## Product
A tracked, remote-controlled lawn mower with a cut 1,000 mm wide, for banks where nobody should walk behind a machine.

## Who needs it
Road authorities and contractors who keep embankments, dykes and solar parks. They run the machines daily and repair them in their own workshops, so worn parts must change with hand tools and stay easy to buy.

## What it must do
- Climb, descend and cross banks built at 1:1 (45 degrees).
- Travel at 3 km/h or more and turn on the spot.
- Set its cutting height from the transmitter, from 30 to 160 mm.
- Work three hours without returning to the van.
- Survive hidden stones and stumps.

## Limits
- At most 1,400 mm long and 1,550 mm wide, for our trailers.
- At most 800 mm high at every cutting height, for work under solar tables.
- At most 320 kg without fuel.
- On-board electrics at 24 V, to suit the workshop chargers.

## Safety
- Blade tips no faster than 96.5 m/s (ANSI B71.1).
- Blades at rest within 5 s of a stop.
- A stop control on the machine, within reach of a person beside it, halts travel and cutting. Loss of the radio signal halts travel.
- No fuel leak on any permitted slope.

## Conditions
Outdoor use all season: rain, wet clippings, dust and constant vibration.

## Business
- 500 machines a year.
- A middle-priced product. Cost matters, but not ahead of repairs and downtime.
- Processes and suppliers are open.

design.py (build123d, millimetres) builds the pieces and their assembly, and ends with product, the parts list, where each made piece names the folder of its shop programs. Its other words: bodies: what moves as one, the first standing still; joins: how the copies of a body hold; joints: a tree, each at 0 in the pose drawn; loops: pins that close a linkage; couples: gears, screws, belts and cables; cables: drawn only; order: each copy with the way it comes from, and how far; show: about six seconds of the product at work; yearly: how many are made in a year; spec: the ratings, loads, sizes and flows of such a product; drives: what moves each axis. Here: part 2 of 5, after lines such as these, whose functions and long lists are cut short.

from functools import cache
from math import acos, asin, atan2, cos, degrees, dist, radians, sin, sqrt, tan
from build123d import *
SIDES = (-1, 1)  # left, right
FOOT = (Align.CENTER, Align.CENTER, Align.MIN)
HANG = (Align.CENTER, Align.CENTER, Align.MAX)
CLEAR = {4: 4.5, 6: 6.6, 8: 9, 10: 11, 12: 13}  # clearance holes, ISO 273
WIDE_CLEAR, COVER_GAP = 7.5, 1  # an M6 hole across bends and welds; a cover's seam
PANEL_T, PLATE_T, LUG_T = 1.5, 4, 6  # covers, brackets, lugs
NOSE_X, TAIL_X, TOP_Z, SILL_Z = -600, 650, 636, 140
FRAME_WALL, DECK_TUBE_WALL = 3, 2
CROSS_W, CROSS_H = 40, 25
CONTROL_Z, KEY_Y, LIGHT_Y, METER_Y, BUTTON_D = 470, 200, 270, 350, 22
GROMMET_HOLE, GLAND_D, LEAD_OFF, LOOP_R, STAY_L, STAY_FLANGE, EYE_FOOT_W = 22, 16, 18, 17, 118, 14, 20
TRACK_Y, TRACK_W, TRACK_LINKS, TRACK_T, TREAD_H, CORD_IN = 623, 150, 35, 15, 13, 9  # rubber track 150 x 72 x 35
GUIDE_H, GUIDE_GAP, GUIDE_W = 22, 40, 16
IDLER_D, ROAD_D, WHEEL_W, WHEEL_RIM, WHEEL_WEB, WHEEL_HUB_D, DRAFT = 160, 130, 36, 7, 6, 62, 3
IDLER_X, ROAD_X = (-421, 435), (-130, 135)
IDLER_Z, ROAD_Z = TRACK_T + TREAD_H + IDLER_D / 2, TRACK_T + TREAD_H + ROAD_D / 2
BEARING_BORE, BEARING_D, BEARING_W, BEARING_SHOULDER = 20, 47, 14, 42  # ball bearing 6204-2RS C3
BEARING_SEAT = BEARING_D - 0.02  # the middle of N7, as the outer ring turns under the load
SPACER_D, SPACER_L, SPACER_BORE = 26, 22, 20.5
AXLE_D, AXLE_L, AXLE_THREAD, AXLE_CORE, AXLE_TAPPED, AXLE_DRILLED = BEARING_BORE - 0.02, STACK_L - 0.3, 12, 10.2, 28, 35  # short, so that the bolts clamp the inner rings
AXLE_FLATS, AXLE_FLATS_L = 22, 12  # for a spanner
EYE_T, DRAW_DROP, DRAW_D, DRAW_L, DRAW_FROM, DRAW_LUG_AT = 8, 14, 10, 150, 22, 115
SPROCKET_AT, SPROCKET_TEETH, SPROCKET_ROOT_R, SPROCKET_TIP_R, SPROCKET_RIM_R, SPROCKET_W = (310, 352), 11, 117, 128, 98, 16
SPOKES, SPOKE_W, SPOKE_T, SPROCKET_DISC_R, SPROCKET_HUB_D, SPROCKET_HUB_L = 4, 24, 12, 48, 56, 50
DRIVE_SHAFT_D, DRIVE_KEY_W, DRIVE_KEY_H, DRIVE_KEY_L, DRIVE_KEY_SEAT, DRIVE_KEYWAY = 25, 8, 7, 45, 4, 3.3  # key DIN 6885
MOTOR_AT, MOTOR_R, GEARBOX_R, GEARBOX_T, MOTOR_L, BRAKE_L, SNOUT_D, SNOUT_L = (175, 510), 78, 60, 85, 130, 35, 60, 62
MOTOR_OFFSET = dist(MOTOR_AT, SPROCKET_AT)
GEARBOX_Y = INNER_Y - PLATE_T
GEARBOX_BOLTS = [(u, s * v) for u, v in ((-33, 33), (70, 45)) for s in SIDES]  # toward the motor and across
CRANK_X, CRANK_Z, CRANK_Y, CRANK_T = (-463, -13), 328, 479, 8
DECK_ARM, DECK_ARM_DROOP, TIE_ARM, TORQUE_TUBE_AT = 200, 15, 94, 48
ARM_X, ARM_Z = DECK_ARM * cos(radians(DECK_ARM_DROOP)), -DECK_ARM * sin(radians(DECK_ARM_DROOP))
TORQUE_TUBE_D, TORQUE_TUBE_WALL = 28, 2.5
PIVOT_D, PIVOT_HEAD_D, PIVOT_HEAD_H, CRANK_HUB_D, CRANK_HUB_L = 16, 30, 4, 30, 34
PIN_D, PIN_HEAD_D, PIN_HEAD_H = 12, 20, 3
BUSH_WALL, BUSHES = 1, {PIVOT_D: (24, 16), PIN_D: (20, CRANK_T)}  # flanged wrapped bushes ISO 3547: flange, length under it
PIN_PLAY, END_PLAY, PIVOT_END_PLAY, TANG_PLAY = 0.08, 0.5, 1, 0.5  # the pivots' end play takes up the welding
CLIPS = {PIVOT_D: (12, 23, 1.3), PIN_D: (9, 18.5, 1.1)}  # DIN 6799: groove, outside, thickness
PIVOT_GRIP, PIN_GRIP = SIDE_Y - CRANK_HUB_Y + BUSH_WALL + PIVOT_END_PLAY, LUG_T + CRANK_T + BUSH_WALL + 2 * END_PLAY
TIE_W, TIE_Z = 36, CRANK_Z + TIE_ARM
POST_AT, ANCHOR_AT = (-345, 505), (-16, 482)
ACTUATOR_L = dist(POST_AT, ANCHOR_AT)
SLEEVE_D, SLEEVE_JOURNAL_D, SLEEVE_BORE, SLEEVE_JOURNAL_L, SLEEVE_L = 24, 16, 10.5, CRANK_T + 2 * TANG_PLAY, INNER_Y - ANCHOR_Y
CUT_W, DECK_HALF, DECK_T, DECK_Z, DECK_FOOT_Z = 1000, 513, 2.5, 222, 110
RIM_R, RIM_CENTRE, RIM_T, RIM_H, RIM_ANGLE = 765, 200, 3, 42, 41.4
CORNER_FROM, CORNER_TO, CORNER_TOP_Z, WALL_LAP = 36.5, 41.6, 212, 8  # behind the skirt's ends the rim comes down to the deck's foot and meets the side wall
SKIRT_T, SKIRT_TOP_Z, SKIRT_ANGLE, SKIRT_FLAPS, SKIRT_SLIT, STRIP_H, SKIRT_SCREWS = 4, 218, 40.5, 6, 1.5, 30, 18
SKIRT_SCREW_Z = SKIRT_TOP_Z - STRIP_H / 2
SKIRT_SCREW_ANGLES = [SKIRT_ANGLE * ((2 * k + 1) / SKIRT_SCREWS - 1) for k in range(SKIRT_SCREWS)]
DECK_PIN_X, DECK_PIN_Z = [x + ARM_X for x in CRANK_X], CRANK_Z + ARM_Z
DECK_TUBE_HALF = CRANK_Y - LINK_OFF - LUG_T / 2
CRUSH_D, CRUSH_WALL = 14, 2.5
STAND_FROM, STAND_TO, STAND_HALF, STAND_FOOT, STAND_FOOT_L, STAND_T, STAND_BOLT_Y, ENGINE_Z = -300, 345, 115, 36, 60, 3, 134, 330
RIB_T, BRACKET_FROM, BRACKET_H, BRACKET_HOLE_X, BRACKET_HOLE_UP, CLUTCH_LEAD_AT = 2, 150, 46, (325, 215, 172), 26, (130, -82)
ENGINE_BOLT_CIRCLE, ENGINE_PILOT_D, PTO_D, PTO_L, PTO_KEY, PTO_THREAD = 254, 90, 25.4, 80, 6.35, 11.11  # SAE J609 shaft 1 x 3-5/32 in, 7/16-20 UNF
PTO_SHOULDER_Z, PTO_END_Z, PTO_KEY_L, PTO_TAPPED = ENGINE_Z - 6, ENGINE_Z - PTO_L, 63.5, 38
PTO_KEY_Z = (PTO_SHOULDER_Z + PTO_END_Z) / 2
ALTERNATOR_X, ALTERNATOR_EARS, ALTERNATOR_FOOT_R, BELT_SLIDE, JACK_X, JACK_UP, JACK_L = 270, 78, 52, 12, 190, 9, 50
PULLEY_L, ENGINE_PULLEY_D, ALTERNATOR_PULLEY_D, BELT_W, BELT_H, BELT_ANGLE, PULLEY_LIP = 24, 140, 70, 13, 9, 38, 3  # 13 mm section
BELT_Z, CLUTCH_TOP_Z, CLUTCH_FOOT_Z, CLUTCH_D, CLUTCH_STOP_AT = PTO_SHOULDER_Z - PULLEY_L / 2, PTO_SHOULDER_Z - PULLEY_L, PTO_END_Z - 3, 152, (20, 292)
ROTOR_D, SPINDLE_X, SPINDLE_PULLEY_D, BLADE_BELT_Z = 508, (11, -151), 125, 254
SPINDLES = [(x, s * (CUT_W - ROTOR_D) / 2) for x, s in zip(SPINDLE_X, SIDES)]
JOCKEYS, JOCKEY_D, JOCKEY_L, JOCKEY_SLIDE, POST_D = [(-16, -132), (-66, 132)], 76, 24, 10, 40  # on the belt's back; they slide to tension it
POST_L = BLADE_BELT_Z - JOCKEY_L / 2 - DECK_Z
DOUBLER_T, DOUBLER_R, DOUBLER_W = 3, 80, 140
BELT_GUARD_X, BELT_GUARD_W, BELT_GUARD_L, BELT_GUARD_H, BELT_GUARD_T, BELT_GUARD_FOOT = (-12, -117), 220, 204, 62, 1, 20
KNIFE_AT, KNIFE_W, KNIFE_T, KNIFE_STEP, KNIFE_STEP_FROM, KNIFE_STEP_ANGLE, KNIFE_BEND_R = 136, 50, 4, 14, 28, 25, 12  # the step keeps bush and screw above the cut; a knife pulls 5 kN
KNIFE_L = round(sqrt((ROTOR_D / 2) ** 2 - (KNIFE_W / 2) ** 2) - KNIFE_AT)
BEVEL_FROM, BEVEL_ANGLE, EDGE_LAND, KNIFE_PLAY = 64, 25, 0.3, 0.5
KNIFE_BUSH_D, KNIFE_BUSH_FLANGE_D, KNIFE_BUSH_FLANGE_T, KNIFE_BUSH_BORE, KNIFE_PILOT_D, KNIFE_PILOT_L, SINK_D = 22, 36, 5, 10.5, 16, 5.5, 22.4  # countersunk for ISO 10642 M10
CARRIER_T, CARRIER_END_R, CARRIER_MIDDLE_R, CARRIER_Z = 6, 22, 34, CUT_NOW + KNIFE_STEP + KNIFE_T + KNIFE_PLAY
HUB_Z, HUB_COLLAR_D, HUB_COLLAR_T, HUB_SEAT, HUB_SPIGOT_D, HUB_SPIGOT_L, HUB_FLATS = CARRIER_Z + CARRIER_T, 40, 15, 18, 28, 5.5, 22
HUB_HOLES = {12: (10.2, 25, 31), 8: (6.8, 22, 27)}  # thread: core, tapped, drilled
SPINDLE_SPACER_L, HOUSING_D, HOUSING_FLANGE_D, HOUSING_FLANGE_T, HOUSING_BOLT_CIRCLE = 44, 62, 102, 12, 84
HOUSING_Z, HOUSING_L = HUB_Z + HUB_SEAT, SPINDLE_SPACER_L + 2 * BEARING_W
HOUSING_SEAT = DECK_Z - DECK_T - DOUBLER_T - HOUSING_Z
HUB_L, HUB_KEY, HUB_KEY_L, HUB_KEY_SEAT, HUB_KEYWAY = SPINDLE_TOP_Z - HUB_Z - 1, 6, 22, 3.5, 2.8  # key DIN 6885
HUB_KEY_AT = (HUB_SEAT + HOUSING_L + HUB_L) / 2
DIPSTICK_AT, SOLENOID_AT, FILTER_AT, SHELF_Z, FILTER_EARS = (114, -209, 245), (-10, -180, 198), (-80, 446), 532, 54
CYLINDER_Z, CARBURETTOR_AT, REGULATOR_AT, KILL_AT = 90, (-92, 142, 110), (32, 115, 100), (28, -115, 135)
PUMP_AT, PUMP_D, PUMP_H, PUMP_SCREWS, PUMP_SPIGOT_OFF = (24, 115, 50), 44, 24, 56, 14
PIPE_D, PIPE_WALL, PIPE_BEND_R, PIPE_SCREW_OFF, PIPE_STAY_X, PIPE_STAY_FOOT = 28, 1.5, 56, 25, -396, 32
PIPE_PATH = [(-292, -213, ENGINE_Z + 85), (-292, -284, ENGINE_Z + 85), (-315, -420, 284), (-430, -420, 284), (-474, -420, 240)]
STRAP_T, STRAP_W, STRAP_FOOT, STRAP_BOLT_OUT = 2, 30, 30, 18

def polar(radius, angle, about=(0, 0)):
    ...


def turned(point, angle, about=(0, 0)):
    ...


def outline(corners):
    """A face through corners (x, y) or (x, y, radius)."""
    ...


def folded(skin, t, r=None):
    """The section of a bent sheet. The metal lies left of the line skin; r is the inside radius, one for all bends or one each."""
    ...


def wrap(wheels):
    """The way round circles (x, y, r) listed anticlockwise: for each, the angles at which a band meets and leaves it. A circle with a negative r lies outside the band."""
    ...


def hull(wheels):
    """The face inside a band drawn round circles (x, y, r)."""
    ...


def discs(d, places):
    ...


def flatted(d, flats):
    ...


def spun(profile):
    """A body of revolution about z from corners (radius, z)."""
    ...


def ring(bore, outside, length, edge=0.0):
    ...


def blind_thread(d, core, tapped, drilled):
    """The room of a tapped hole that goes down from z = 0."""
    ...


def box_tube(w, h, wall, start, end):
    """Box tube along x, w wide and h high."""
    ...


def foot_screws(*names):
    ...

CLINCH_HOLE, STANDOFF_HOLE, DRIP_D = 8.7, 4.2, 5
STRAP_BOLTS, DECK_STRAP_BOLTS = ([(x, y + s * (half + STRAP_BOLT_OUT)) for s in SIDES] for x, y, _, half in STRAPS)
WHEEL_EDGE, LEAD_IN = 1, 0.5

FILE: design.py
def make_axle():
    with BuildPart() as axle:
        Cylinder(SPACER_D / 2, SPACER_L, align=FOOT)
        Cylinder(AXLE_D / 2, AXLE_L, align=FOOT)
        chamfer([axle.edges().filter_by(GeomType.CIRCLE).sort_by(Axis.Z)[k] for k in (0, -1)], LEAD_IN)
        with Locations(*[(0, s * (AXLE_FLATS + SPACER_D) / 2) for s in SIDES]):
            Box(SPACER_D, SPACER_D, AXLE_FLATS_L, align=FOOT, mode=Mode.SUBTRACT)
        with Locations(Pos(0, 0, AXLE_L), Rot(180, 0, 0)):
            add(blind_thread(AXLE_THREAD, AXLE_CORE, AXLE_TAPPED, AXLE_DRILLED), mode=Mode.SUBTRACT)
    return axle.part


def spacer(length):
    """For the inner rings of two bearings; its chamfered end is on top."""
    with BuildPart() as body:
        add(ring(SPACER_BORE, SPACER_D, length))
        chamfer(body.faces().sort_by(Axis.Z)[-1].outer_wire().edges(), LEAD_IN)
    return body.part


def make_wheel_spacer():
    return spacer(SPACER_L)


def sprocket_casting(stock=0.0):
    """The sprocket as cast, parted on z = 0; stock lies on the hub's faces."""
    root, tip, half_pitch = SPROCKET_ROOT_R, SPROCKET_TIP_R, 180 / SPROCKET_TEETH
    with BuildSketch() as rim:
        with BuildLine():
            for k in range(SPROCKET_TEETH):
                a = 2 * half_pitch * k
                ThreePointArc(polar(root, a - 7), polar(tip, a), polar(root, a + 7))
                ThreePointArc(polar(root, a + 7), polar(root, a + half_pitch), polar(root, a + 2 * half_pitch - 7))
        make_face()
        fillet(rim.vertices(), 5)
    with BuildSketch() as windows:
        Circle(SPROCKET_RIM_R)
        Circle(SPROCKET_DISC_R, mode=Mode.SUBTRACT)
        with PolarLocations(root / 2, SPOKES):
            Rectangle(root, SPOKE_W, mode=Mode.SUBTRACT)
        fillet(windows.vertices(), 14)
    hub, lean = SPROCKET_HUB_D / 2, tan(radians(DRAFT))
    with BuildPart() as body:
        extrude(rim.sketch, amount=SPROCKET_W / 2, taper=DRAFT)
        add(spun([(hub, SPROCKET_HUB_L), (hub + 2, SPOKE_T / 2, 4), (SPROCKET_RIM_R + 2, SPOKE_T / 2, 3), (SPROCKET_RIM_R + 8, SPROCKET_W / 2 + 2), (SPROCKET_RIM_R + 8, SPROCKET_HUB_L)]), mode=Mode.SUBTRACT)
        top = SPROCKET_HUB_L / 2
        add(spun([(0, 0), (hub + 2, 0), (hub + 2, SPOKE_T / 2), (hub + 2 - (top + stock - SPOKE_T / 2) * lean, top + stock), (0, top + stock)]))
        extrude(windows.sketch, amount=SPROCKET_W, taper=-DRAFT, mode=Mode.SUBTRACT)
        mirror(about=Plane.XY)
    return body.part


def make_sprocket():
    with BuildPart() as sprocket:
        add(sprocket_casting())
        Cylinder(DRIVE_SHAFT_D / 2, SPROCKET_HUB_L, mode=Mode.SUBTRACT)
        chamfer(sprocket.edges().filter_by(GeomType.CIRCLE).filter_by(lambda e: e.radius == DRIVE_SHAFT_D / 2), LEAD_IN)
        Box(DRIVE_SHAFT_D / 2 + DRIVE_KEYWAY, DRIVE_KEY_W, SPROCKET_HUB_L, align=(Align.MIN, Align.CENTER, Align.CENTER), mode=Mode.SUBTRACT)
    return sprocket.part


# ---------------------------------------------------------------- lift
def make_bell_crank():
    with BuildPart() as crank:
        with BuildSketch() as shape:
            add(hull([(0, 0, 26), (ARM_X, ARM_Z, 17)]))
            add(hull([(0, 0, 26), (0, TIE_ARM, 19)]))
            fillet(shape.vertices().sort_by_distance((26, 26, 0))[0], 20)
            Circle(CRANK_HUB_D / 2 + 0.1, mode=Mode.SUBTRACT)
            add(discs(PIN_D + 2 * BUSH_WALL, [(ARM_X, ARM_Z), (0, TIE_ARM)]), mode=Mode.SUBTRACT)
        extrude(amount=CRANK_T / 2, both=True)
    return crank.part


def make_crank_hub():
    return ring(PIVOT_D + 2 * BUSH_WALL, CRANK_HUB_D, CRANK_HUB_L, LEAD_IN)


def make_torque_tube():
    with BuildPart() as tube:
        Cylinder(TORQUE_TUBE_D / 2, 2 * CRANK_Y - CRANK_T)
        Cylinder(TORQUE_TUBE_D / 2 - TORQUE_TUBE_WALL, 2 * CRANK_Y, mode=Mode.SUBTRACT)
        with BuildSketch(Plane.XZ):
            Circle(2)  # vent for welding
        extrude(amount=TORQUE_TUBE_D, mode=Mode.SUBTRACT)
    return tube.part


TIE_HOLES = [(0, 0), (CRANK_X[1] - CRANK_X[0], 0), (POST_AT[0] - CRANK_X[0], POST_AT[1] - TIE_Z)]


def make_tie_bar():
    (post_x, post_z), span = TIE_HOLES[2], TIE_HOLES[1][0]
    with BuildPart() as bar:
        with BuildSketch() as shape:
            with Locations((span / 2, 0)):
                SlotCenterToCenter(span, TIE_W)
            with Locations((post_x, post_z / 2)):
                SlotCenterToCenter(post_z, TIE_W - 2, rotation=90)
            fillet(shape.vertices().sort_by_distance((post_x, TIE_W / 2, 0))[:2], 12)
            add(discs(PIN_D, TIE_HOLES), mode=Mode.SUBTRACT)
        extrude(amount=LUG_T / 2, both=True)
    return bar.part


def pin_profile(d, head_d, head_h, grip):
    """A headed pin with a groove for its clip; the head stands on z = 0, the shank points to -z."""
    r, (groove, _, clip_t) = (d - PIN_PLAY) / 2, CLIPS[d]
    back, end = -grip - clip_t - 0.05, -grip - clip_t - 2.5
    return [(0, end), (r - LEAD_IN, end), (r, end + LEAD_IN), (r, back), (groove / 2, back), (groove / 2, -grip), (r, -grip), (r, 0), (head_d / 2, 0), (head_d / 2, head_h - LEAD_IN), (head_d / 2 - LEAD_IN, head_h), (0, head_h)]


def make_pivot_pin():
    return spun(pin_profile(PIVOT_D, PIVOT_HEAD_D, PIVOT_HEAD_H, PIVOT_GRIP))


def make_link_pin():
    return spun(pin_profile(PIN_D, PIN_HEAD_D, PIN_HEAD_H, PIN_GRIP))


def make_anchor_sleeve():
    with BuildPart() as sleeve:
        Cylinder((SLEEVE_JOURNAL_D - PIN_PLAY) / 2, SLEEVE_JOURNAL_L, align=FOOT)
        chamfer(sleeve.edges().sort_by(Axis.Z)[0], LEAD_IN)
        with Locations((0, 0, SLEEVE_JOURNAL_L)):
            Cylinder(SLEEVE_D / 2, SLEEVE_L - SLEEVE_JOURNAL_L, align=FOOT)
        Cylinder(SLEEVE_BORE / 2, SLEEVE_L, align=FOOT, mode=Mode.SUBTRACT)
    return sleeve.part


# ---------------------------------------------------------------- deck and rotors
STAND_BOLTS = [(x, s * STAND_BOLT_Y) for x in DECK_PIN_X for s in SIDES]
ENGINE_BOLTS = [polar(ENGINE_BOLT_CIRCLE / 2, 45 + 90 * k) for k in range(4)]
HOUSING_BOLTS = [polar(HOUSING_BOLT_CIRCLE / 2, 45 + 90 * k) for k in range(4)]
STAND_FOOT_Z, STAND_UNDER_Z, DOUBLER_Z = DECK_Z + CROSS_H, ENGINE_Z - STAND_T, DECK_Z - DECK_T - DOUBLER_T
BELT_GUARD_Y = STAND_HALF + 2
BELT_GUARD_HOLES = [(s * (BELT_GUARD_W + BELT_GUARD_FOOT) / 2, BELT_GUARD_L / 2) for s in SIDES]
BELT_GUARD_SCREWS = [(x + s * dx, s * (BELT_GUARD_Y + dy)) for x, s in zip(BELT_GUARD_X, SIDES) for dx, dy in BELT_GUARD_HOLES]
PIPE_STAY_HOLE = PIPE_STAY_FOOT - 11
PIPE_STAY_BOLT = (PIPE_STAY_X + PIPE_STAY_HOLE, PIPE_PATH[3][1])


def spindle_holes():
    """What the deck and its doubler share: the seats and bolts of both housings, and the jockeys' slots."""
    with BuildSketch() as holes:
        with Locations(*SPINDLES):
            Circle(HOUSING_D / 2 + 0.2)
            add(discs(CLEAR[8], HOUSING_BOLTS))
        with Locations(*JOCKEYS):
            SlotCenterToCenter(2 * JOCKEY_SLIDE + 4, CLEAR[10])
    return holes.sketch


def make_deck_shell():
    flat = DECK_HALF - 2 * DECK_T
    corner = sqrt(RIM_R ** 2 - flat ** 2) - RIM_CENTRE
    with BuildPart() as shell:
        with BuildSketch(Plane.YZ):
            add(folded([(DECK_HALF, DECK_FOOT_Z), (DECK_HALF, DECK_Z), (-DECK_HALF, DECK_Z), (-DECK_HALF, DECK_FOOT_Z)], DECK_T))
        extrude(amount=corner, both=True)
        with Locations(*[(0, s * (DECK_HALF - DECK_T / 2), DECK_FOOT_Z) for s in SIDES]):
            Box(2 * (corner + WALL_LAP), DECK_T, CORNER_TOP_Z - DECK_FOOT_Z, align=FOOT)
        with BuildSketch(Plane.XY.offset(DECK_Z)):
            with BuildLine():
                for end in SIDES:
                    ThreePointArc((end * corner, -flat), (end * (RIM_R - RIM_CENTRE), 0), (end * corner, flat))
                    Line((-corner, end * flat), (corner, end * flat))
            make_face()
        extrude(amount=-DECK_T)
        with BuildSketch(Plane.XY.offset(DECK_Z)):
            add(spindle_holes())
            add(discs(CLEAR[8], STAND_BOLTS))
            add(discs(CLEAR[6], DECK_STRAP_BOLTS + [PIPE_STAY_BOLT]))
            add(discs(CLINCH_HOLE, BELT_GUARD_SCREWS))
            add(discs(CLEAR[4], foot_screws("Starter fuse")))
        extrude(amount=-DECK_T, mode=Mode.SUBTRACT)
    return shell.part


def make_deck_doubler():
    """Welded under the deck, it carries both spindles and both jockeys."""
    with BuildPart() as doubler:
        with BuildSketch():
            add(discs(2 * DOUBLER_R, SPINDLES))
            add(hull([(*p, DOUBLER_W / 2) for p in SPINDLES]))
            add(spindle_holes(), mode=Mode.SUBTRACT)
        extrude(amount=DOUBLER_T)
    return doubler.part


def radial(angle, radius, z):
    """A place on a band that is rolled about z, with its own z pointing outward; angle 0 is on +x."""
    return Rot(0, 0, angle) * Pos(radius, 0, z) * Rot(0, 90, 0)


def arc_strip(inside, t, top, high, start, end):
    with BuildPart() as strip:
        with BuildSketch(Plane.XZ.rotated((0, 0, start))):
            with Locations((inside, top)):
                Rectangle(t, high, align=(Align.MIN, Align.MAX))
        revolve(axis=Axis.Z, revolution_arc=end - start)
    return strip.part


def band(inside, t, top, high, angle, hole):
    """A strip rolled about z, with a hole for each skirt screw."""
    with BuildPart() as strip:
        add(arc_strip(inside, t, top, high, -angle, angle))
        with Locations(*[radial(a, inside, SKIRT_SCREW_Z) for a in SKIRT_SCREW_ANGLES]):
            Cylinder(hole / 2, 3 * t, mode=Mode.SUBTRACT)
    return strip.part


def make_deck_rim():
    with BuildPart() as rim:
        add(band(RIM_R, RIM_T, DECK_Z, DECK_Z - DECK_FOOT_Z, CORNER_TO, CLEAR[6]))
        add(arc_strip(RIM_R - 1, RIM_T + 2, DECK_Z - RIM_H, DECK_Z, -CORNER_FROM, CORNER_FROM), mode=Mode.SUBTRACT)
        for start in (-RIM_ANGLE - 1, RIM_ANGLE):  # room for the shell's bends
            add(arc_strip(RIM_R - 1, RIM_T + 2, DECK_Z, DECK_Z - CORNER_TOP_Z, start, start + 1), mode=Mode.SUBTRACT)
    return rim.part


def make_skirt():
    with BuildPart() as skirt:
        add(band(RIM_R + RIM_T, SKIRT_T, SKIRT_TOP_Z, SKIRT_TOP_Z - DECK_FOOT_Z, SKIRT_ANGLE, CLEAR[6]))
        with Locations(*[radial(SKIRT_ANGLE * (2 * k / SKIRT_FLAPS - 1), RIM_R + RIM_T, DECK_FOOT_Z) for k in range(1, SKIRT_FLAPS)]):
            Box(2 * (SKIRT_TOP_Z - STRIP_H - DECK_FOOT_Z), SKIRT_SLIT, 3 * SKIRT_T, mode=Mode.SUBTRACT)
    return skirt.part


def make_skirt_strip():
    return band(RIM_R + RIM_T + SKIRT_T, RIM_T, SKIRT_TOP_Z, STRIP_H, SKIRT_ANGLE, CLEAR[6])


def make_deck_tube():
    with BuildPart() as tube:
        add(box_tube(CROSS_W, CROSS_H, DECK_TUBE_WALL, -DECK_TUBE_HALF, DECK_TUBE_HALF))
        with Locations(*[(s * STAND_BOLT_Y, 0) for s in SIDES]):
            Cylinder(CRUSH_D / 2, CROSS_H, mode=Mode.SUBTRACT)
    return tube.part


def make_crush_sleeve():
    """It carries a stand bolt's pull through the deck tube."""
    return ring(CRUSH_D - 2 * CRUSH_WALL, CRUSH_D, CROSS_H)


def make_deck_lug():
    drop = DECK_PIN_Z - DECK_Z
    with BuildPart() as lug:
        with BuildSketch():
            Circle(17)
            add(outline([(-40, -drop), (40, -drop), (40, 8 - drop), polar(17, 25), polar(17, 155), (-40, 8 - drop)]))
            Circle(PIN_D / 2, mode=Mode.SUBTRACT)
        extrude(amount=LUG_T / 2, both=True)
    return lug.part


def make_engine_stand():
    """It stands on the deck tubes alone, and the blade belt comes out under its walls."""
    foot, half = STAND_HALF + STAND_FOOT, STAND_HALF - STAND_T
    low, sill = STAND_FOOT_Z - 1, STAND_FOOT_Z + 3 * STAND_T
    front_foot, rear_foot = [(x - STAND_FOOT_L / 2, x + STAND_FOOT_L / 2) for x in DECK_PIN_X]
    with BuildPart() as stand:
        with BuildSketch(Plane.YZ.offset(STAND_FROM)):
            add(folded([(-foot, STAND_FOOT_Z), (-half, STAND_FOOT_Z), (-half, STAND_UNDER_Z), (half, STAND_UNDER_Z), (half, STAND_FOOT_Z), (foot, STAND_FOOT_Z)], STAND_T))
        extrude(amount=STAND_TO - STAND_FROM)
        for x, s in zip(BELT_GUARD_X, SIDES):
            near, far, top = x - BELT_GUARD_W / 2 + 2, x + BELT_GUARD_W / 2 - 2, DECK_Z + BELT_GUARD_H - 2
            with BuildSketch(Plane.XZ):
                add(outline([(front_foot[1], low), (rear_foot[0], low), (rear_foot[0], sill), (far, sill), (far, top, 12), (near, top, 12), (near, sill), (front_foot[1], sill)]))
                add(outline([(rear_foot[1], low), (STAND_TO + 1, low), (STAND_TO + 1, CLUTCH_TOP_Z - 4), (rear_foot[1], sill)]))
            extrude(amount=-s * foot, mode=Mode.SUBTRACT)
        with BuildSketch(Plane.XZ):
            add(discs(CLEAR[8], [CLUTCH_STOP_AT]))
        extrude(amount=-foot, mode=Mode.SUBTRACT)
        with BuildSketch(Plane.XY.offset(STAND_FOOT_Z)):
            Circle(ENGINE_PILOT_D / 2 + 0.2)
            add(discs(CLEAR[8], ENGINE_BOLTS + STAND_BOLTS))
            add(discs(GLAND_D + 0.3, [CLUTCH_LEAD_AT]))
            with Locations((ALTERNATOR_X, 0)):  # the alternator slides to tension its belt
                SlotCenterToCenter(2 * BELT_SLIDE, ALTERNATOR_PULLEY_D + 12)
                with GridLocations(0, 2 * ALTERNATOR_EARS, 1, 2):
                    SlotCenterToCenter(2 * BELT_SLIDE + 4, CLEAR[8])
            with Locations((-200, 0)):
                RectangleRounded(110, 160, 25)
        extrude(amount=ENGINE_Z - STAND_FOOT_Z, mode=Mode.SUBTRACT)
    return stand.part


def make_stand_rib():
    """It braces the stand over a deck tube; the alternator's belt runs through its notch."""
    half, high, notch, floor = STAND_HALF - STAND_T, STAND_UNDER_Z - STAND_FOOT_Z, ENGINE_PULLEY_D / 2, CLUTCH_TOP_Z - STAND_FOOT_Z - 6
    side = [(half, 0), (half, high - 5), (half - 5, high), (notch, high), (notch, floor, 10)]
    with BuildPart() as rib:
        with BuildSketch():
            add(outline(side + [(-y, *more) for y, *more in side[::-1]]))
        extrude(amount=RIB_T / 2, both=True)
    return rib.part


def make_jack_lug():
    with BuildPart() as lug:
        with BuildSketch():
            add(outline([(-16, 0), (16, 0), (12, 2 * JACK_UP + 2, 6), (-12, 2 * JACK_UP + 2, 6)]))
            add(discs(8, [(0, JACK_UP)]), mode=Mode.SUBTRACT)
        extrude(amount=LUG_T)
    return lug.part


def make_lead_bracket():
    """It holds the deck's ends of the three hanging leads: two glands and the engine's socket."""
    with BuildPart() as bracket:
        with BuildSketch():
            add(outline([(BRACKET_FROM, 0), (STAND_TO, 0), (STAND_TO, BRACKET_H, 12), (BRACKET_FROM, BRACKET_H, 12)]))
            for x, d in zip(BRACKET_HOLE_X, (GLAND_D, GLAND_D, BUTTON_D)):
                add(discs(d + 0.3, [(x, BRACKET_HOLE_UP)]), mode=Mode.SUBTRACT)
        extrude(amount=STAND_T)
    return bracket.part


def make_belt_guard():
    """Its open end, on y = 0, lies against the engine stand."""
    t, half, foot, top = BELT_GUARD_T, BELT_GUARD_W / 2, BELT_GUARD_W / 2 + BELT_GUARD_FOOT, BELT_GUARD_H
    with BuildPart() as guard:
        with BuildSketch(Plane.XZ):
            add(folded([(-foot, 0), (-half, 0), (-half, top), (half, top), (half, 0), (foot, 0)], t))
        extrude(amount=-BELT_GUARD_L)
        with BuildSketch(Plane.YZ):
            add(folded([(BELT_GUARD_L - 1, top), (BELT_GUARD_L + 2 * t, top), (BELT_GUARD_L + 2 * t, t)], t))
        extrude(amount=half - t, both=True)
        with BuildSketch():
            add(discs(WIDE_CLEAR, BELT_GUARD_HOLES))
        extrude(amount=t, mode=Mode.SUBTRACT)
    return guard.part


def make_jockey_post():
    return ring(KNIFE_BUSH_BORE, POST_D, POST_L)


HOUSING_OUTSIDE = [(HOUSING_D / 2 - LEAD_IN, 0), (HOUSING_D / 2, LEAD_IN), (HOUSING_D / 2, HOUSING_SEAT - HOUSING_FLANGE_T, 3), (HOUSING_FLANGE_D / 2, HOUSING_SEAT - HOUSING_FLANGE_T),
                   (HOUSING_FLANGE_D / 2, HOUSING_SEAT), (HOUSING_D / 2, HOUSING_SEAT), (HOUSING_D / 2, HOUSING_L - 1), (HOUSING_D / 2 - 1, HOUSING_L)]
HOUSING_BORE = [(BEARING_SEAT / 2 + LEAD_IN, 0), (BEARING_SEAT / 2, LEAD_IN), (BEARING_SEAT / 2, BEARING_W), (BEARING_SHOULDER / 2, BEARING_W)]


def make_spindle_housing():
    """For two ball bearings 6204."""
    with BuildPart() as housing:
        with BuildSketch(Plane.XZ):
            add(outline(HOUSING_OUTSIDE + [(r, HOUSING_L - z) for r, z in HOUSING_BORE] + HOUSING_BORE[::-1]))
        revolve(axis=Axis.Z)
        with Locations(*[(x, y, HOUSING_SEAT) for x, y in HOUSING_BOLTS]):
            Cylinder(4, HOUSING_FLANGE_T, align=HANG, mode=Mode.SUBTRACT)
    return housing.part


def make_spindle_spacer():
    return spacer(SPINDLE_SPACER_L)


HUB_PROFILE = [(HUB_SPIGOT_D / 2 - LEAD_IN, -HUB_SPIGOT_L), (HUB_SPIGOT_D / 2, LEAD_IN - HUB_SPIGOT_L), (HUB_SPIGOT_D / 2, 0), (HUB_COLLAR_D / 2, 0), (HUB_COLLAR_D / 2, HUB_COLLAR_T), (SPACER_D / 2, HUB_COLLAR_T),
               (SPACER_D / 2, HUB_SEAT), (BEARING_BORE / 2, HUB_SEAT, 0.5), (BEARING_BORE / 2, HUB_L - LEAD_IN), (BEARING_BORE / 2 - LEAD_IN, HUB_L)]


def make_blade_hub():
    """A rotor's spindle. The carrier lies under its collar, on two flats; its top is keyed for the pulley."""
    with BuildPart() as hub:
        with BuildSketch(Plane.XZ):
            add(outline([(0, -HUB_SPIGOT_L), *HUB_PROFILE, (0, HUB_L)]))
        revolve(axis=Axis.Z)
        with Locations(*[(0, s * (HUB_FLATS + HUB_SPIGOT_D) / 2) for s in SIDES]):
            Box(HUB_SPIGOT_D, HUB_SPIGOT_D, HUB_SPIGOT_L, align=HANG, mode=Mode.SUBTRACT)
        for d, place in ((12, Pos(0, 0, -HUB_SPIGOT_L) * Rot(180, 0, 0)), (8, Pos(0, 0, HUB_L))):
            with Locations(place):
                add(blind_thread(d, *HUB_HOLES[d]), mode=Mode.SUBTRACT)
        with Locations((BEARING_BORE / 2 - HUB_KEY_SEAT, 0, HUB_KEY_AT)):
            add(make_key(HUB_KEY, HUB_KEY, HUB_KEY_L), mode=Mode.SUBTRACT)
    return hub.part


def make_blade_carrier():
    with BuildPart() as carrier:
        with BuildSketch():
            for end in SIDES:
                add(hull([(end * KNIFE_AT, 0, CARRIER_END_R), (0, 0, CARRIER_MIDDLE_R)]))
            add(flatted(HUB_SPIGOT_D + 0.2, HUB_FLATS + 0.2), mode=Mode.SUBTRACT)
            add(discs(KNIFE_PILOT_D + 0.3, [(s * KNIFE_AT, 0) for s in SIDES]), mode=Mode.SUBTRACT)
        extrude(amount=CARRIER_T)
    return carrier.part

def make_knife():
    """It swings about z; the cutting edge lies on z = 0 and leads toward -y."""
    step_to = KNIFE_STEP_FROM + KNIFE_STEP / tan(radians(KNIFE_STEP_ANGLE))
    with BuildPart() as knife:
        with BuildSketch(Plane.XZ):
            add(folded([(0, KNIFE_STEP), (KNIFE_STEP_FROM, KNIFE_STEP), (step_to, 0), (KNIFE_L, 0)], KNIFE_T, KNIFE_BEND_R))
        extrude(amount=KNIFE_W / 2, both=True)
        with Locations((0, 0, KNIFE_STEP)):
            Cylinder(KNIFE_W / 2, KNIFE_T, align=FOOT)
            Cylinder(KNIFE_BUSH_D / 2 + 0.2, KNIFE_T, align=FOOT, mode=Mode.SUBTRACT)
        with BuildSketch(Plane.YZ.offset(BEVEL_FROM)):
            edge = -KNIFE_W / 2
            add(outline([(edge, EDGE_LAND), (edge + KNIFE_T / tan(radians(BEVEL_ANGLE)), KNIFE_T + EDGE_LAND), (edge, KNIFE_T + EDGE_LAND)]))
        extrude(amount=KNIFE_L, mode=Mode.SUBTRACT)
    return knife.part


def make_knife_bush():
    """Its pilot takes the knife's pull into the carrier; the screw only clamps, and its head lies sunk in the hardened flange."""
    with BuildPart() as bush:
        Cylinder(KNIFE_BUSH_D / 2, KNIFE_T + KNIFE_PLAY, align=FOOT)
        Cylinder(KNIFE_PILOT_D / 2, KNIFE_T + KNIFE_PLAY + KNIFE_PILOT_L, align=FOOT)
        chamfer(bush.edges().sort_by(Axis.Z)[-1], LEAD_IN)
        Cylinder(KNIFE_BUSH_FLANGE_D / 2, KNIFE_BUSH_FLANGE_T, align=HANG)
        with Locations(Pos(0, 0, -KNIFE_BUSH_FLANGE_T) * Rot(180, 0, 0)):
            CounterSinkHole(KNIFE_BUSH_BORE / 2, SINK_D / 2, counter_sink_angle=90)
    return bush.part


# ---------------------------------------------------------------- exhaust
def make_tail_pipe():
    with BuildPart() as pipe:
        with BuildLine():
            FilletPolyline(*PIPE_PATH, radius=PIPE_BEND_R)
        with BuildSketch(Plane(PIPE_PATH[0], z_dir=(0, -1, 0))):
            Circle(PIPE_D / 2)
            Circle(PIPE_D / 2 - PIPE_WALL, mode=Mode.SUBTRACT)
        sweep()
    return pipe.part


def pipe_joint(screw):
    """The face where the tail pipe meets the silencer."""
    with BuildSketch() as face:
        for s in SIDES:
            add(hull([(0, s * PIPE_SCREW_OFF, 9), (0, 0, PIPE_D / 2 + 6)]))
        add(discs(screw, [(0, s * PIPE_SCREW_OFF) for s in SIDES]), mode=Mode.SUBTRACT)
    return face.sketch


def make_pipe_flange():
    with BuildPart() as flange:
        extrude(pipe_joint(CLEAR[6]), amount=PLATE_T)
        Cylinder(PIPE_D / 2 + 0.15, PLATE_T, align=FOOT, mode=Mode.SUBTRACT)
    return flange.part


def make_pipe_stay():
    """The pipe lies in its saddle."""
    high = PIPE_PATH[3][2] - DECK_Z
    with BuildPart() as stay:
        with BuildSketch(Plane.XZ):
            add(folded([(0, high - 4), (0, 0), (PIPE_STAY_FOOT, 0)], STRAP_T))
        extrude(amount=PIPE_D / 2 + 4, both=True)
        with BuildSketch(Plane.YZ):
            add(discs(PIPE_D + 0.1, [(0, high)]))
        extrude(amount=STRAP_T, mode=Mode.SUBTRACT)
        with Locations((PIPE_STAY_HOLE, 0)):
            Cylinder(WIDE_CLEAR / 2, STRAP_T, align=FOOT, mode=Mode.SUBTRACT)
    return stay.part


# ---------------------------------------------------------------- bought: fasteners and bearings
HEX = {4: (7, 2.8, 3.2), 6: (10, 4, 5.2), 8: (13, 5.3, 6.8), 10: (16, 6.4, 8.4), PTO_THREAD: (15.9, 7.1, 0), 12: (18, 7.5, 10.8)}  # across flats, head, nut
WASHERS = {8: (8.7, 16.6, 2.5), 10: (10.7, 21, 2.5), 12: (13, 25.4, 3.4)}  # wide wedge-lock pairs DIN 25201-4
END_WASHERS = {8: (9, 28, 3), 10: (11, 34, 3), PTO_THREAD: (11.5, 45, 4), 12: (13.5, 44, 4)}  # ISO 7094, and the clutch's own
COACH_BOLTS = {8: (18, 4.4, 2.8), 10: (22, 5.4, 4)}  # ISO 8678: head, its height, square neck
CAPTIVE_D, CAPTIVE_T, CLUTCH_BOLT_L, JOCKEY_BOLT_L, ALTERNATOR_BOLT_L, KNIFE_NUT_H, GLAND_L = 12, 1.6, 38.1, 65, 30, 10, 25


def hexagon(flats, high):
    with BuildPart() as body:
        with BuildSketch():
            RegularPolygon(flats / 2, 6, major_radius=False)
        extrude(amount=high)
    return body.part


def make_hex_bolt(d, length):
    with BuildPart() as bolt:
        add(hexagon(*HEX[d][:2]))
        Cylinder(d / 2, length, align=HANG)
    return bolt.part


def make_cap_screw(d, length):
    with BuildPart() as screw:
        Cylinder({4: 3.5, 6: 5}[d], d, align=FOOT)
        Cylinder(d / 2, length, align=HANG)
        with Locations((0, 0, 0.45 * d)):
            add(hexagon(d - 1, d), mode=Mode.SUBTRACT)
    return screw.part


def make_washer_screw(length):
    """An M6 cap screw with its captive washer on z = 0."""
    with BuildPart() as screw:
        Cylinder(CAPTIVE_D / 2, CAPTIVE_T, align=FOOT)
        with Locations((0, 0, CAPTIVE_T)):
            add(make_cap_screw(6, length))
    return screw.part


def make_sunk_screw(d, length):
    with BuildPart() as screw:
        add(spun([(0, 0), (SINK_D / 2, 0), (d / 2, (d - SINK_D) / 2), (d / 2, -length), (0, -length)]))
        add(hexagon(0.6 * d, -0.4 * d), mode=Mode.SUBTRACT)
    return screw.part


def make_coach_bolt(d, length):
    """Its neck stands in a slot, so that one spanner from above tightens it."""
    head, high, neck = COACH_BOLTS[d]
    with BuildPart() as bolt:
        Cylinder(head / 2, high, align=FOOT)
        fillet(bolt.edges().sort_by(Axis.Z)[-1], high - 1)
        Box(d + 0.4, d + 0.4, neck, align=HANG)
        Cylinder(d / 2, length, align=HANG)
    return bolt.part


def make_stud(d, length):
    with BuildPart() as pin:
        Cylinder(d / 2, length, align=FOOT)
    return pin.part


def make_pan_screw(d, length):
    with BuildPart() as screw:
        Cylinder(2.8 if d == 3 else 4, 0.8 * d, align=FOOT)
        fillet(screw.edges().sort_by(Axis.Z)[-1], 0.35 * d)
        Cylinder(d / 2, length, align=HANG)
    return screw.part


def make_nut(d, locking=False):
    flats, _, high = HEX[d]
    with BuildPart() as nut:
        add(hexagon(flats, high))
        if locking:
            Cylinder(0.45 * flats, high + max(0.3 * d, 1.8), align=FOOT)
        Cylinder(d / 2, 2 * d, align=FOOT, mode=Mode.SUBTRACT)
    return nut.part


def make_clinch_nut():
    with BuildPart() as nut:
        Cylinder(5.5, 4, align=FOOT)
        Cylinder(CLINCH_HOLE / 2, 0.9, align=HANG)
        Cylinder(3, 10, mode=Mode.SUBTRACT)
    return nut.part


def make_clip(d):
    groove, outside, t = CLIPS[d]
    with BuildPart() as clip:
        add(ring(groove, outside, t))
        Box(outside, 0.85 * groove, t, align=(Align.MIN, Align.CENTER, Align.MIN), mode=Mode.SUBTRACT)
    return clip.part


def make_draw_screw():
    with BuildPart() as rod:
        Cylinder(DRAW_D / 2, DRAW_L, align=HANG)
    return rod.part


def make_key(w, h, length):
    """DIN 6885 form A, along z, standing out along x from x = 0."""
    with BuildPart() as key:
        with BuildSketch(Plane.YZ):
            SlotOverall(length, w, rotation=90)
        extrude(amount=h)
    return key.part


def make_bush(d):
    """Its flange stands on z = 0."""
    (flange, length), r = BUSHES[d], d / 2
    return spun([(r, -length), (r + BUSH_WALL, -length), (r + BUSH_WALL, 0), (flange / 2, 0), (flange / 2, BUSH_WALL), (r, BUSH_WALL)])


def make_panel_nut(thread, flats, high):
    with BuildPart() as nut:
        add(hexagon(flats, high))
        Cylinder(thread / 2, high, align=FOOT, mode=Mode.SUBTRACT)
    return nut.part


def make_gland():
    with BuildPart() as gland_:
        add(spun([(0, -8), (GLAND_D / 2, -8), (GLAND_D / 2, 0), (7.6, 0), (7.6, 5.5), (10.6, 5.5), (10.6, 19), (7.6, GLAND_L), (0, GLAND_L)]))
        add(hexagon(19, 3.5))
        Cylinder(4.5, 2 * GLAND_L, mode=Mode.SUBTRACT)
    return gland_.part


GROMMET_BORE, BATTERY_LEAD_D, MOTOR_LEAD_D, SIGNAL_LEAD_D = 17, 9, 12, 6
SIGNAL_WAYS = [polar(4.5, 90 + 120 * k) for k in range(3)]


def make_grommet(bore, places=((0, 0),)):
    r, flange = GROMMET_HOLE / 2, GROMMET_HOLE / 2 + 2
    with BuildPart() as grommet:
        add(spun([(0, -3), (r - 0.5, -3), (r + 0.5, 0), (r, 0), (r, PANEL_T), (flange, PANEL_T), (flange, PANEL_T + 2), (0, PANEL_T + 2)]))
        extrude(discs(bore, places), amount=5, both=True, mode=Mode.SUBTRACT)
    return grommet.part


# ---------------------------------------------------------------- bought: track
TRACK_WHEELS = [(*SPROCKET_AT, SPROCKET_ROOT_R), (IDLER_X[0], IDLER_Z, IDLER_D / 2), (IDLER_X[1], IDLER_Z, IDLER_D / 2)]
SPROCKET_ANGLE = wrap(TRACK_WHEELS)[0][0]  # a tooth stands where the track meets the sprocket
TREAD_BLOCK = [(1, -5), (1, 11), (14, 20), (24, 9), (46, 9), (55, 19), (75, 13), (75, -9), (58, -19), (47, -8), (25, -8), (14, -16)]  # across from the middle, along


def track_place(links):
    """The place on the track's inner face so many links from the sprocket's first tooth; x runs along, z points out of the loop."""
    angles, runs = wrap(TRACK_WHEELS), []
    for wheel_, (meets, leaves), after in zip(TRACK_WHEELS, angles, TRACK_WHEELS[1:] + TRACK_WHEELS[:1]):
        runs.append((wheel_, meets, radians(leaves - meets) * (wheel_[2] + CORD_IN), sqrt(dist(wheel_[:2], after[:2]) ** 2 - (wheel_[2] - after[2]) ** 2)))
    left = links % TRACK_LINKS / TRACK_LINKS * sum(arc + straight for *_, arc, straight in runs)
    for (x, z, r), meets, arc, straight in runs:
        if left <= arc + straight:
            angle = meets + degrees(min(left, arc) / (r + CORD_IN))
            return Plane((*turned((r, max(left - arc, 0)), angle, (x, z)), 0), x_dir=(*polar(1, angle + 90), 0), z_dir=(*polar(1, angle), 0)).location
        left -= arc + straight


def make_track():
    """Its loop lies in x and y, and its width along z."""
    with BuildPart() as block:
        with BuildSketch(Plane.XY.offset(TRACK_T - 4)):
            add(outline([(along, min(across, TRACK_W / 2 - 1)) for across, along in TREAD_BLOCK]))
        extrude(amount=TREAD_H + 4, taper=10)
    with BuildPart() as guide:
        with BuildSketch(Plane.XZ):
            add(outline([(-17, 3), (-8, -GUIDE_H), (8, -GUIDE_H), (17, 3)]))
        extrude(amount=GUIDE_W / 2, both=True)
    with BuildPart() as pocket:
        Box(44, SPROCKET_W + 4, 2 * (SPROCKET_TIP_R - SPROCKET_ROOT_R + 0.5))
    with BuildPart() as track:
        with BuildSketch():
            add(hull([(x, z, r + TRACK_T) for x, z, r in TRACK_WHEELS]))
            add(hull(TRACK_WHEELS), mode=Mode.SUBTRACT)
        extrude(amount=TRACK_W / 2, both=True)
        with BuildSketch():  # the mould's seam
            add(hull([(x, z, r + TRACK_T + 1) for x, z, r in TRACK_WHEELS]))
            add(hull(TRACK_WHEELS), mode=Mode.SUBTRACT)
        extrude(amount=0.6, both=True)
        with Locations(*[track_place(k / 2) * Rot(0, 0, 180 * k) for k in range(2 * TRACK_LINKS)]):
            add(block.part)
            with Locations((0, -8, TRACK_T)):  # a flexing groove faces each block
                Box(3, TRACK_W / 2, 3, align=(Align.CENTER, Align.MAX, Align.CENTER), mode=Mode.SUBTRACT)
        with Locations(*[track_place(k + 0.5) * Pos(0, s * (GUIDE_GAP + GUIDE_W) / 2, 0) for k in range(TRACK_LINKS) for s in SIDES]):
            add(guide.part)
        with Locations(*[track_place(k) for k in range(TRACK_LINKS)]):
            add(pocket.part, mode=Mode.SUBTRACT)
        Box(4 * TAIL_X, TREAD_H, 2 * TRACK_W, align=(Align.CENTER, Align.MAX, Align.CENTER), mode=Mode.SUBTRACT)  # the blocks lie flat on the ground
    return track.part


# ---------------------------------------------------------------- bought: gearmotor and actuator
DRIVE_SHAFT_SHOULDER = TRACK_Y - SPROCKET_HUB_L / 2 - GEARBOX_Y
DRIVE_SHAFT_END = DRIVE_SHAFT_SHOULDER + SPROCKET_HUB_L - 1
GEARBOX_TAPPED, SHAFT_TAPPED, GLAND_R = 22, 26, MOTOR_R + 8


def make_gearbox():
    """The output axis is z, out of the flange face on z = 0; x points to the motor."""
    with BuildPart() as box:
        with BuildSketch():
            add(hull([(0, 0, GEARBOX_R), (MOTOR_OFFSET, 0, MOTOR_R)]))
        extrude(amount=-GEARBOX_T)
        fillet(box.faces().sort_by(Axis.Z)[0].edges(), 8)
        Cylinder(SNOUT_D / 2, SNOUT_L, align=FOOT)
        chamfer(box.edges().sort_by(Axis.Z)[-1], 1)
        with Locations((0, 0, SNOUT_L)):
            Cylinder(15.03, SNOUT_L + GEARBOX_T - 20, align=HANG, mode=Mode.SUBTRACT)
        with Locations(*GEARBOX_BOLTS):
            Cylinder(5, GEARBOX_TAPPED, align=HANG, mode=Mode.SUBTRACT)
    return box.part


def make_drive_motor():
    """Finned body and brake cover, hanging from z = 0."""
    with BuildPart() as motor:
        Cylinder(MOTOR_R - 14, MOTOR_L, align=HANG)
        with PolarLocations(MOTOR_R - 9, 24):
            Box(16, 5, MOTOR_L, align=HANG)
        with Locations((0, 0, -MOTOR_L)):
            Cylinder(MOTOR_R, BRAKE_L, align=HANG)
        fillet(motor.edges().sort_by(Axis.Z)[0], 22)
        with BuildSketch(Plane.YZ):  # cable glands
            add(discs(22, [(0, -MOTOR_L)]))
            add(discs(12, [(0, 26 - MOTOR_L)]))
        extrude(amount=GLAND_R)
    return motor.part


def make_drive_shaft():
    with BuildPart() as shaft:
        with Locations((0, 0, DRIVE_SHAFT_SHOULDER)):
            Cylinder(15, DRIVE_SHAFT_SHOULDER + GEARBOX_T - 20.2, align=HANG)
            Cylinder(DRIVE_SHAFT_D / 2 - 0.01, DRIVE_SHAFT_END - DRIVE_SHAFT_SHOULDER, align=FOOT)
        with Locations((0, 0, DRIVE_SHAFT_END)):
            Cylinder(5, SHAFT_TAPPED, align=HANG, mode=Mode.SUBTRACT)
        with Locations((DRIVE_SHAFT_D / 2 - DRIVE_KEY_SEAT, 0, TRACK_Y - GEARBOX_Y)):
            add(make_key(DRIVE_KEY_W, DRIVE_KEY_H, DRIVE_KEY_L), mode=Mode.SUBTRACT)
    return shaft.part


ACTUATOR_TUBE_END, ACTUATOR_ROD_D, ACTUATOR_MOTOR_OFF = 240, 22, 48


def tang(bore, toward):
    with BuildPart() as eye:
        with BuildSketch():
            Circle(bore / 2 + 6)
            with Locations((toward * 13, 0)):
                Rectangle(26, 18)
            Circle(bore / 2, mode=Mode.SUBTRACT)
        extrude(amount=CRANK_T / 2, both=True)
    return eye.part


def make_actuator_case():
    """Its rear pin lies on z, its rod runs along x, and the motor lies toward -z."""
    with BuildPart() as case:
        add(tang(SLEEVE_JOURNAL_D, 1))
        with BuildSketch(Plane.YZ.offset(24)):
            with Locations((0, -ACTUATOR_MOTOR_OFF / 2)):
                RectangleRounded(52, 52 + ACTUATOR_MOTOR_OFF, 20)
        extrude(amount=40)
        with BuildSketch(Plane.YZ.offset(64)):
            RectangleRounded(38, 38, 13)
        extrude(amount=ACTUATOR_TUBE_END - 64)
        with BuildSketch(Plane.YZ.offset(64)):
            with Locations((0, -ACTUATOR_MOTOR_OFF)):
                Circle(24)
        extrude(amount=105)
        with BuildSketch(Plane.YZ.offset(66)):
            Circle(ACTUATOR_ROD_D / 2 + 0.04)
        extrude(amount=ACTUATOR_TUBE_END, mode=Mode.SUBTRACT)
    return case.part


def make_actuator_rod():
    with BuildPart() as rod:
        with Locations((ACTUATOR_L, 0, 0)):
            add(tang(PIN_D, -1))
        with BuildSketch(Plane.YZ.offset(ACTUATOR_L - 25)):
            Circle(ACTUATOR_ROD_D / 2)
        extrude(amount=-180)
    return rod.part


# ---------------------------------------------------------------- bought: engine, alternator, clutch, belts
CRANKCASE_H, SHROUD_H, COWL_H, SCREEN_H, SCREEN_R, ENGINE_TAPPED = 160, 225, 260, 295, 126, 22
PTO_KEYWAY, PTO_HUB_D = PTO_D / 2 + PTO_KEY / 2 - 0.2, 45
EARTH_STUDS, TERMINAL_L, BARB_L, CARBURETTOR_R, VALVE_DROP, PIPE_TAPPED = [(x, 106, 13) for x in (-55, 55)], 12, 22, 18, 72, 15


def terminal(d):
    """A stud or tab that stands on z = 0."""
    with BuildPart() as post:
        Cylinder(d / 2, TERMINAL_L, align=FOOT)
    return post.part


def barb(root):
    """A spigot for 6 mm hose along z, standing free from z = root."""
    return spun([(0, 0), (3.2, 0), (3.2, root + 11), (4, root + 11), (3.2, root + 16), (4, root + 16), (3, root + BARB_L), (0, root + BARB_L)])


def make_crankcase():
    """The foot stands on z = 0, and the cylinder points forward."""
    with BuildPart() as case:
        Cylinder(ENGINE_PILOT_D / 2, STAND_T, align=HANG)
        with BuildSketch():
            RectangleRounded(212, 212, 18)
        extrude(amount=26)
        with BuildSketch(Plane.XY.offset(26)):
            with Locations((8, 0)):
                RectangleRounded(250, 230, 70)
        extrude(amount=CRANKCASE_H - 26)
        with Locations((-190, 0, CYLINDER_Z)):
            Box(170, 104, 104)
            with GridLocations(15, 0, 10, 1):
                Box(4, 150, 136)
        with BuildSketch(Plane.YZ.offset(-275)):  # head and rocker cover
            with Locations((0, CYLINDER_Z)):
                RectangleRounded(140, 126, 24)
        extrude(amount=-24)
        with BuildSketch(Plane.YZ.offset(-299)):
            with Locations((0, CYLINDER_Z)):
                RectangleRounded(116, 100, 26)
        extrude(amount=-28, taper=12)
        with Locations(Pos(KILL_AT) * Rot(90, 0, 0), *[Pos(p) * Rot(-90, 0, 0) for p in EARTH_STUDS]):  # the ignition's stop terminal and two earth studs
            add(terminal(8))
        with Locations((0, 0, CRANKCASE_H)):
            Cylinder(17.53, 2 * CRANKCASE_H, align=HANG, mode=Mode.SUBTRACT)
        with Locations(*ENGINE_BOLTS):
            Cylinder(4, ENGINE_TAPPED, align=FOOT, mode=Mode.SUBTRACT)
    return case.part


def make_shroud():
    """Blower housing, with the air cleaner on its right."""
    with BuildPart() as shroud:
        for z, front, inset in ((CRANKCASE_H, -292, 0), (SHROUD_H - 40, -286, 0), (SHROUD_H - 10, -245, 6), (SHROUD_H, -200, 26)):
            with BuildSketch(Plane.XY.offset(z)):
                add(outline([(162 - inset, inset - 180, 75), (162 - inset, 180 - inset, 75), (-110, 180 - inset, 150), (front, 110 - inset, 45), (front, inset - 110, 45), (-110, inset - 180, 150)]))
        loft(ruled=True)
        add(spun([(0, SHROUD_H), (146, SHROUD_H), (142, COWL_H - 14), (135, COWL_H - 12), (133, COWL_H), (0, COWL_H)]))
        with Locations((0, 0, CRANKCASE_H)):
            Cylinder(SCREEN_R - 6, COWL_H, align=FOOT, mode=Mode.SUBTRACT)
        with BuildSketch(Plane.XY.offset(CRANKCASE_H)):
            with Locations((-195, 142)):
                RectangleRounded(140, 110, 30)
        extrude(amount=-105)
    return shroud.part


def make_fan_screen():
    with BuildPart() as screen:
        with Locations((0, 0, COWL_H)):
            add(ring(2 * SCREEN_R - 10, 2 * SCREEN_R, 8))
            with PolarLocations(SCREEN_R - 2.5, 48):
                Box(4, 7, SCREEN_H - COWL_H - 4, align=FOOT)
        with BuildSketch(Plane.XY.offset(SCREEN_H)):
            for r in range(SCREEN_R, 30, -12):
                Circle(r)
                Circle(r - 5, mode=Mode.SUBTRACT)
            with PolarLocations(SCREEN_R / 2, 16):
                Rectangle(SCREEN_R - 6, 4)
            Circle(24)
        extrude(amount=-5)
    return screen.part


def make_crankshaft():
    """With its flywheel and fan."""
    with BuildPart() as shaft:
        with Locations((0, 0, PTO_SHOULDER_Z - ENGINE_Z)):
            Cylinder(17.5, CRANKCASE_H + 30, align=FOOT)
            Cylinder(PTO_D / 2 - 0.01, PTO_SHOULDER_Z - PTO_END_Z, align=HANG)
        with Locations((0, 0, CRANKCASE_H + 0.3)):
            Cylinder(105, 60, align=FOOT)
        with Locations((0, 0, CRANKCASE_H + 60)), PolarLocations(80, 14):
            Box(44, 3, 50, rotation=(0, 0, 25), align=FOOT)
        with Locations((0, 0, PTO_END_Z - ENGINE_Z)):
            Cylinder(PTO_THREAD / 2, PTO_TAPPED, align=FOOT, mode=Mode.SUBTRACT)
        with Locations((PTO_KEYWAY - 0.2 - PTO_KEY, 0, PTO_KEY_Z - ENGINE_Z)):
            add(make_key(PTO_KEY, PTO_KEY, PTO_KEY_L), mode=Mode.SUBTRACT)
    return shaft.part


def make_dipstick_tube():
    x, y, top = DIPSTICK_AT
    with BuildPart() as tube:
        with BuildLine():
            FilletPolyline((50, -115, 70), (50, -160, 70), (x, y, 100), (x, y, top - 22), radius=22)
        with BuildSketch(Plane.XZ.offset(115)):
            with Locations((50, 70)):
                Circle(11)
        sweep()
    return tube.part


def make_dipstick_cap():
    with BuildPart() as cap:
        Cylinder(26, 22, align=HANG)
        chamfer(cap.edges().sort_by(Axis.Z)[-1], 2)
        with PolarLocations(27, 16):
            Cylinder(2.5, 22, align=HANG, mode=Mode.SUBTRACT)
    return cap.part


def make_starter():
    """Starter motor under the shroud, and its solenoid on the shroud's left side."""
    x, y, z = SOLENOID_AT
    with BuildPart() as starter:
        with Locations((x - 20, y + 28, CRANKCASE_H)):
            Cylinder(36, 125, align=HANG)
        with Locations((x, y, z + 30)):
            Box(56, 3, 120, align=(Align.CENTER, Align.MAX, Align.MAX))
        with BuildSketch(Plane.XZ.offset(-y)):
            with Locations((x, z)):
                Circle(24)
        extrude(amount=52)
        with BuildSketch(Plane.XZ.offset(52 - y)):
            add(discs(7, [(x + s * 13, z) for s in SIDES] + [(x, z + 14)]))
        extrude(amount=14)
    return starter.part


def make_carburettor():
    """Between air cleaner and crankcase, with float bowl and cut-off valve."""
    with BuildPart() as carburettor:
        with BuildSketch(Plane.YZ.offset(-33)):
            Circle(CARBURETTOR_R)
        extrude(amount=95)
        with BuildSketch(Plane.XZ):
            add(discs(30, [(62, 0)]))
        extrude(amount=27)
        add(spun([(0, 0), (22, 0), (22, -45, 8), (9, -45), (9, TERMINAL_L - VALVE_DROP), (3, TERMINAL_L - VALVE_DROP), (3, -VALVE_DROP), (0, -VALVE_DROP)]))
        with Locations(Rot(-90, 0, 0)):
            add(barb(CARBURETTOR_R + 5))
    return carburettor.part


def make_fuel_pump():
    """A diaphragm pump with inlet and outlet spigots; it lies on the crankcase with z = 0, and takes the crankcase's pulses through its foot."""
    with BuildPart() as pump:
        with BuildSketch():
            SlotCenterToCenter(PUMP_SCREWS, 16)
        extrude(amount=PLATE_T)
        with GridLocations(PUMP_SCREWS, 0, 2, 1):
            add(hexagon(8, 2 * PLATE_T))
        add(spun([(0, 0), (PUMP_D / 2, 0), (PUMP_D / 2, PUMP_H, 2), (0, PUMP_H)]))
        with GridLocations(2 * PUMP_SPIGOT_OFF, 0, 2, 1):
            add(barb(PUMP_H))
    return pump.part


def make_regulator():
    """For the charging coil; it lies on the crankcase with z = 0."""
    with BuildPart() as regulator:
        Box(60, 50, 14, align=FOOT)
        with GridLocations(9, 0, 7, 1):
            Box(2, 50, 22, align=FOOT)
        with Locations((0, 0, 22 - TERMINAL_L / 2)):
            add(terminal(8))
    return regulator.part


def make_silencer():
    x, y, z = Vector(PIPE_PATH[0]) - (0, 0, ENGINE_Z)
    with BuildPart() as silencer:
        with BuildSketch(Plane.YZ.offset(-130)):
            with Locations((-150, z)):
                RectangleRounded(110, 120, 40)
        extrude(amount=-190)
        with BuildSketch(Plane.XZ.offset(70)):  # the exhaust port's flange
            with Locations((-287, CYLINDER_Z)):
                RectangleRounded(22, 50, 8)
        extrude(amount=30)
        with BuildSketch(Plane.XZ.offset(-y)), Locations((x, z)):  # the outlet's flange
            add(pipe_joint(6))
        extrude(amount=-2 * PIPE_TAPPED)
        with BuildSketch(Plane.XZ.offset(-y)), Locations((x, z)):
            Circle(PIPE_D / 2 - PIPE_WALL)
            add(discs(6, [(0, s * PIPE_SCREW_OFF) for s in SIDES]))
        extrude(amount=-PIPE_TAPPED, mode=Mode.SUBTRACT)
    return silencer.part


def make_heat_shield():
    """Over the silencer's top and outer side, on two spacers."""
    with BuildPart() as shield:
        with BuildSketch(Plane.YZ.offset(-140)):
            add(folded([(-118, 153), (-213, 153), (-213, 60)], 1, 46))
        extrude(amount=-122)
        with BuildSketch(Plane.XZ.offset(213)):
            with Locations((-201, 85)), GridLocations(16, 0, 7, 1):
                SlotOverall(34, 6, rotation=90)
        extrude(amount=-1, mode=Mode.SUBTRACT)
        with Locations(*[(x, -150, 145) for x in (-160, -242)]):
            Cylinder(6, 7, align=FOOT)
    return shield.part


ALTERNATOR_H, ALTERNATOR_EAR_T = 135, 14


def make_alternator():
    with BuildPart() as case:
        with BuildSketch():
            for s in SIDES:
                add(hull([(0, s * ALTERNATOR_EARS, 13), (0, 0, ALTERNATOR_FOOT_R)]))
            add(discs(CLEAR[8], [(0, s * ALTERNATOR_EARS) for s in SIDES]), mode=Mode.SUBTRACT)
        extrude(amount=ALTERNATOR_EAR_T)
        add(spun([(0, ALTERNATOR_EAR_T), (ALTERNATOR_FOOT_R, ALTERNATOR_EAR_T), (62, 24), (62, ALTERNATOR_H - 25), (54, ALTERNATOR_H - 22), (54, ALTERNATOR_H, 8), (0, ALTERNATOR_H)]))
        with Locations((0, 0, 64)), PolarLocations(62, 18):
            Box(6, 7, 60, mode=Mode.SUBTRACT)
        with Locations(*[(22, s * 22, ALTERNATOR_H) for s in SIDES]):
            add(terminal(8))
        Cylinder(8.53, 80, align=FOOT, mode=Mode.SUBTRACT)
    return case.part


def pulley(d):
    """One groove on z = 0; the belt's back lies level with the rim."""
    flank = BELT_W / 2 - (BELT_H + 3) * tan(radians(BELT_ANGLE / 2))
    half = [(d / 2 - BELT_H - 3, flank), (d / 2, BELT_W / 2), (d / 2, BELT_W / 2 + PULLEY_LIP), (d / 2 - 14, BELT_W / 2 + PULLEY_LIP), (d / 2 - 14, 4), (0, 4)]
    return spun(half + [(r, -z) for r, z in half[::-1]])


def make_alternator_rotor():
    with BuildPart() as rotor:
        with Locations((0, 0, BELT_Z - ENGINE_Z)):
            add(pulley(ALTERNATOR_PULLEY_D))
            Cylinder(8.5, ENGINE_Z - BELT_Z + 79.8, align=FOOT)
    return rotor.part


def keyed_bore(d, key, reach):
    with BuildSketch() as bore:
        Circle(d / 2)
        Rectangle(reach, key, align=(Align.MIN, Align.CENTER))
    return bore.sketch


def make_engine_pulley():
    with BuildPart() as wheel_:
        add(pulley(ENGINE_PULLEY_D))
        Cylinder(PTO_HUB_D / 2, PULLEY_L)
        extrude(keyed_bore(PTO_D, PTO_KEY, PTO_KEYWAY), amount=PULLEY_L, both=True, mode=Mode.SUBTRACT)
    return wheel_.part


CLUTCH_FIELD_R, CLUTCH_FIELD_Z, CLUTCH_FIELD_H, CLUTCH_JOURNAL_D, CLUTCH_PLUG_R = 70, 279, 18, 40, 84
CLUTCH_PLUG_ANGLE = degrees(atan2(CLUTCH_LEAD_AT[1], CLUTCH_LEAD_AT[0]))


def make_clutch_pulley():
    foot, top = CLUTCH_FOOT_Z - BLADE_BELT_Z, CLUTCH_TOP_Z - BLADE_BELT_Z
    with BuildPart() as wheel_:
        add(pulley(CLUTCH_D))
        with Locations((0, 0, foot)):
            Cylinder(PTO_HUB_D / 2, top - foot, align=FOOT)
        with Locations((0, 0, CLUTCH_FIELD_Z - BLADE_BELT_Z - 0.2)):
            Cylinder(CLUTCH_FIELD_R + 3, 12, align=HANG)
            add(ring(CLUTCH_JOURNAL_D, CLUTCH_D, CLUTCH_FIELD_H + 0.4), mode=Mode.SUBTRACT)
        extrude(keyed_bore(PTO_D, PTO_KEY, PTO_KEYWAY), amount=top, both=True, mode=Mode.SUBTRACT)
    return wheel_.part


def make_clutch_field():
    """Coil and brake; its fork, on z = 0, lies loosely round the stop bolt."""
    x, z = CLUTCH_STOP_AT
    with BuildPart() as field:
        with Locations((0, 0, CLUTCH_FIELD_Z - z)):
            Cylinder(CLUTCH_FIELD_R, CLUTCH_FIELD_H, align=FOOT)
        with BuildSketch(), Locations((x, 0)):
            Rectangle(32, 100, align=(Align.CENTER, Align.MIN))
            with Locations((0, 100)):
                SlotOverall(44, CLEAR[8], rotation=90, mode=Mode.SUBTRACT)
        extrude(amount=PLATE_T / 2, both=True)
        with Locations(Rot(0, 0, CLUTCH_PLUG_ANGLE)):
            Box(CLUTCH_PLUG_R, 16, 10, align=(Align.MIN, Align.CENTER, Align.CENTER))
        Cylinder(CLUTCH_JOURNAL_D / 2 + 0.03, 2 * CLUTCH_FIELD_H, mode=Mode.SUBTRACT)
    return field.part
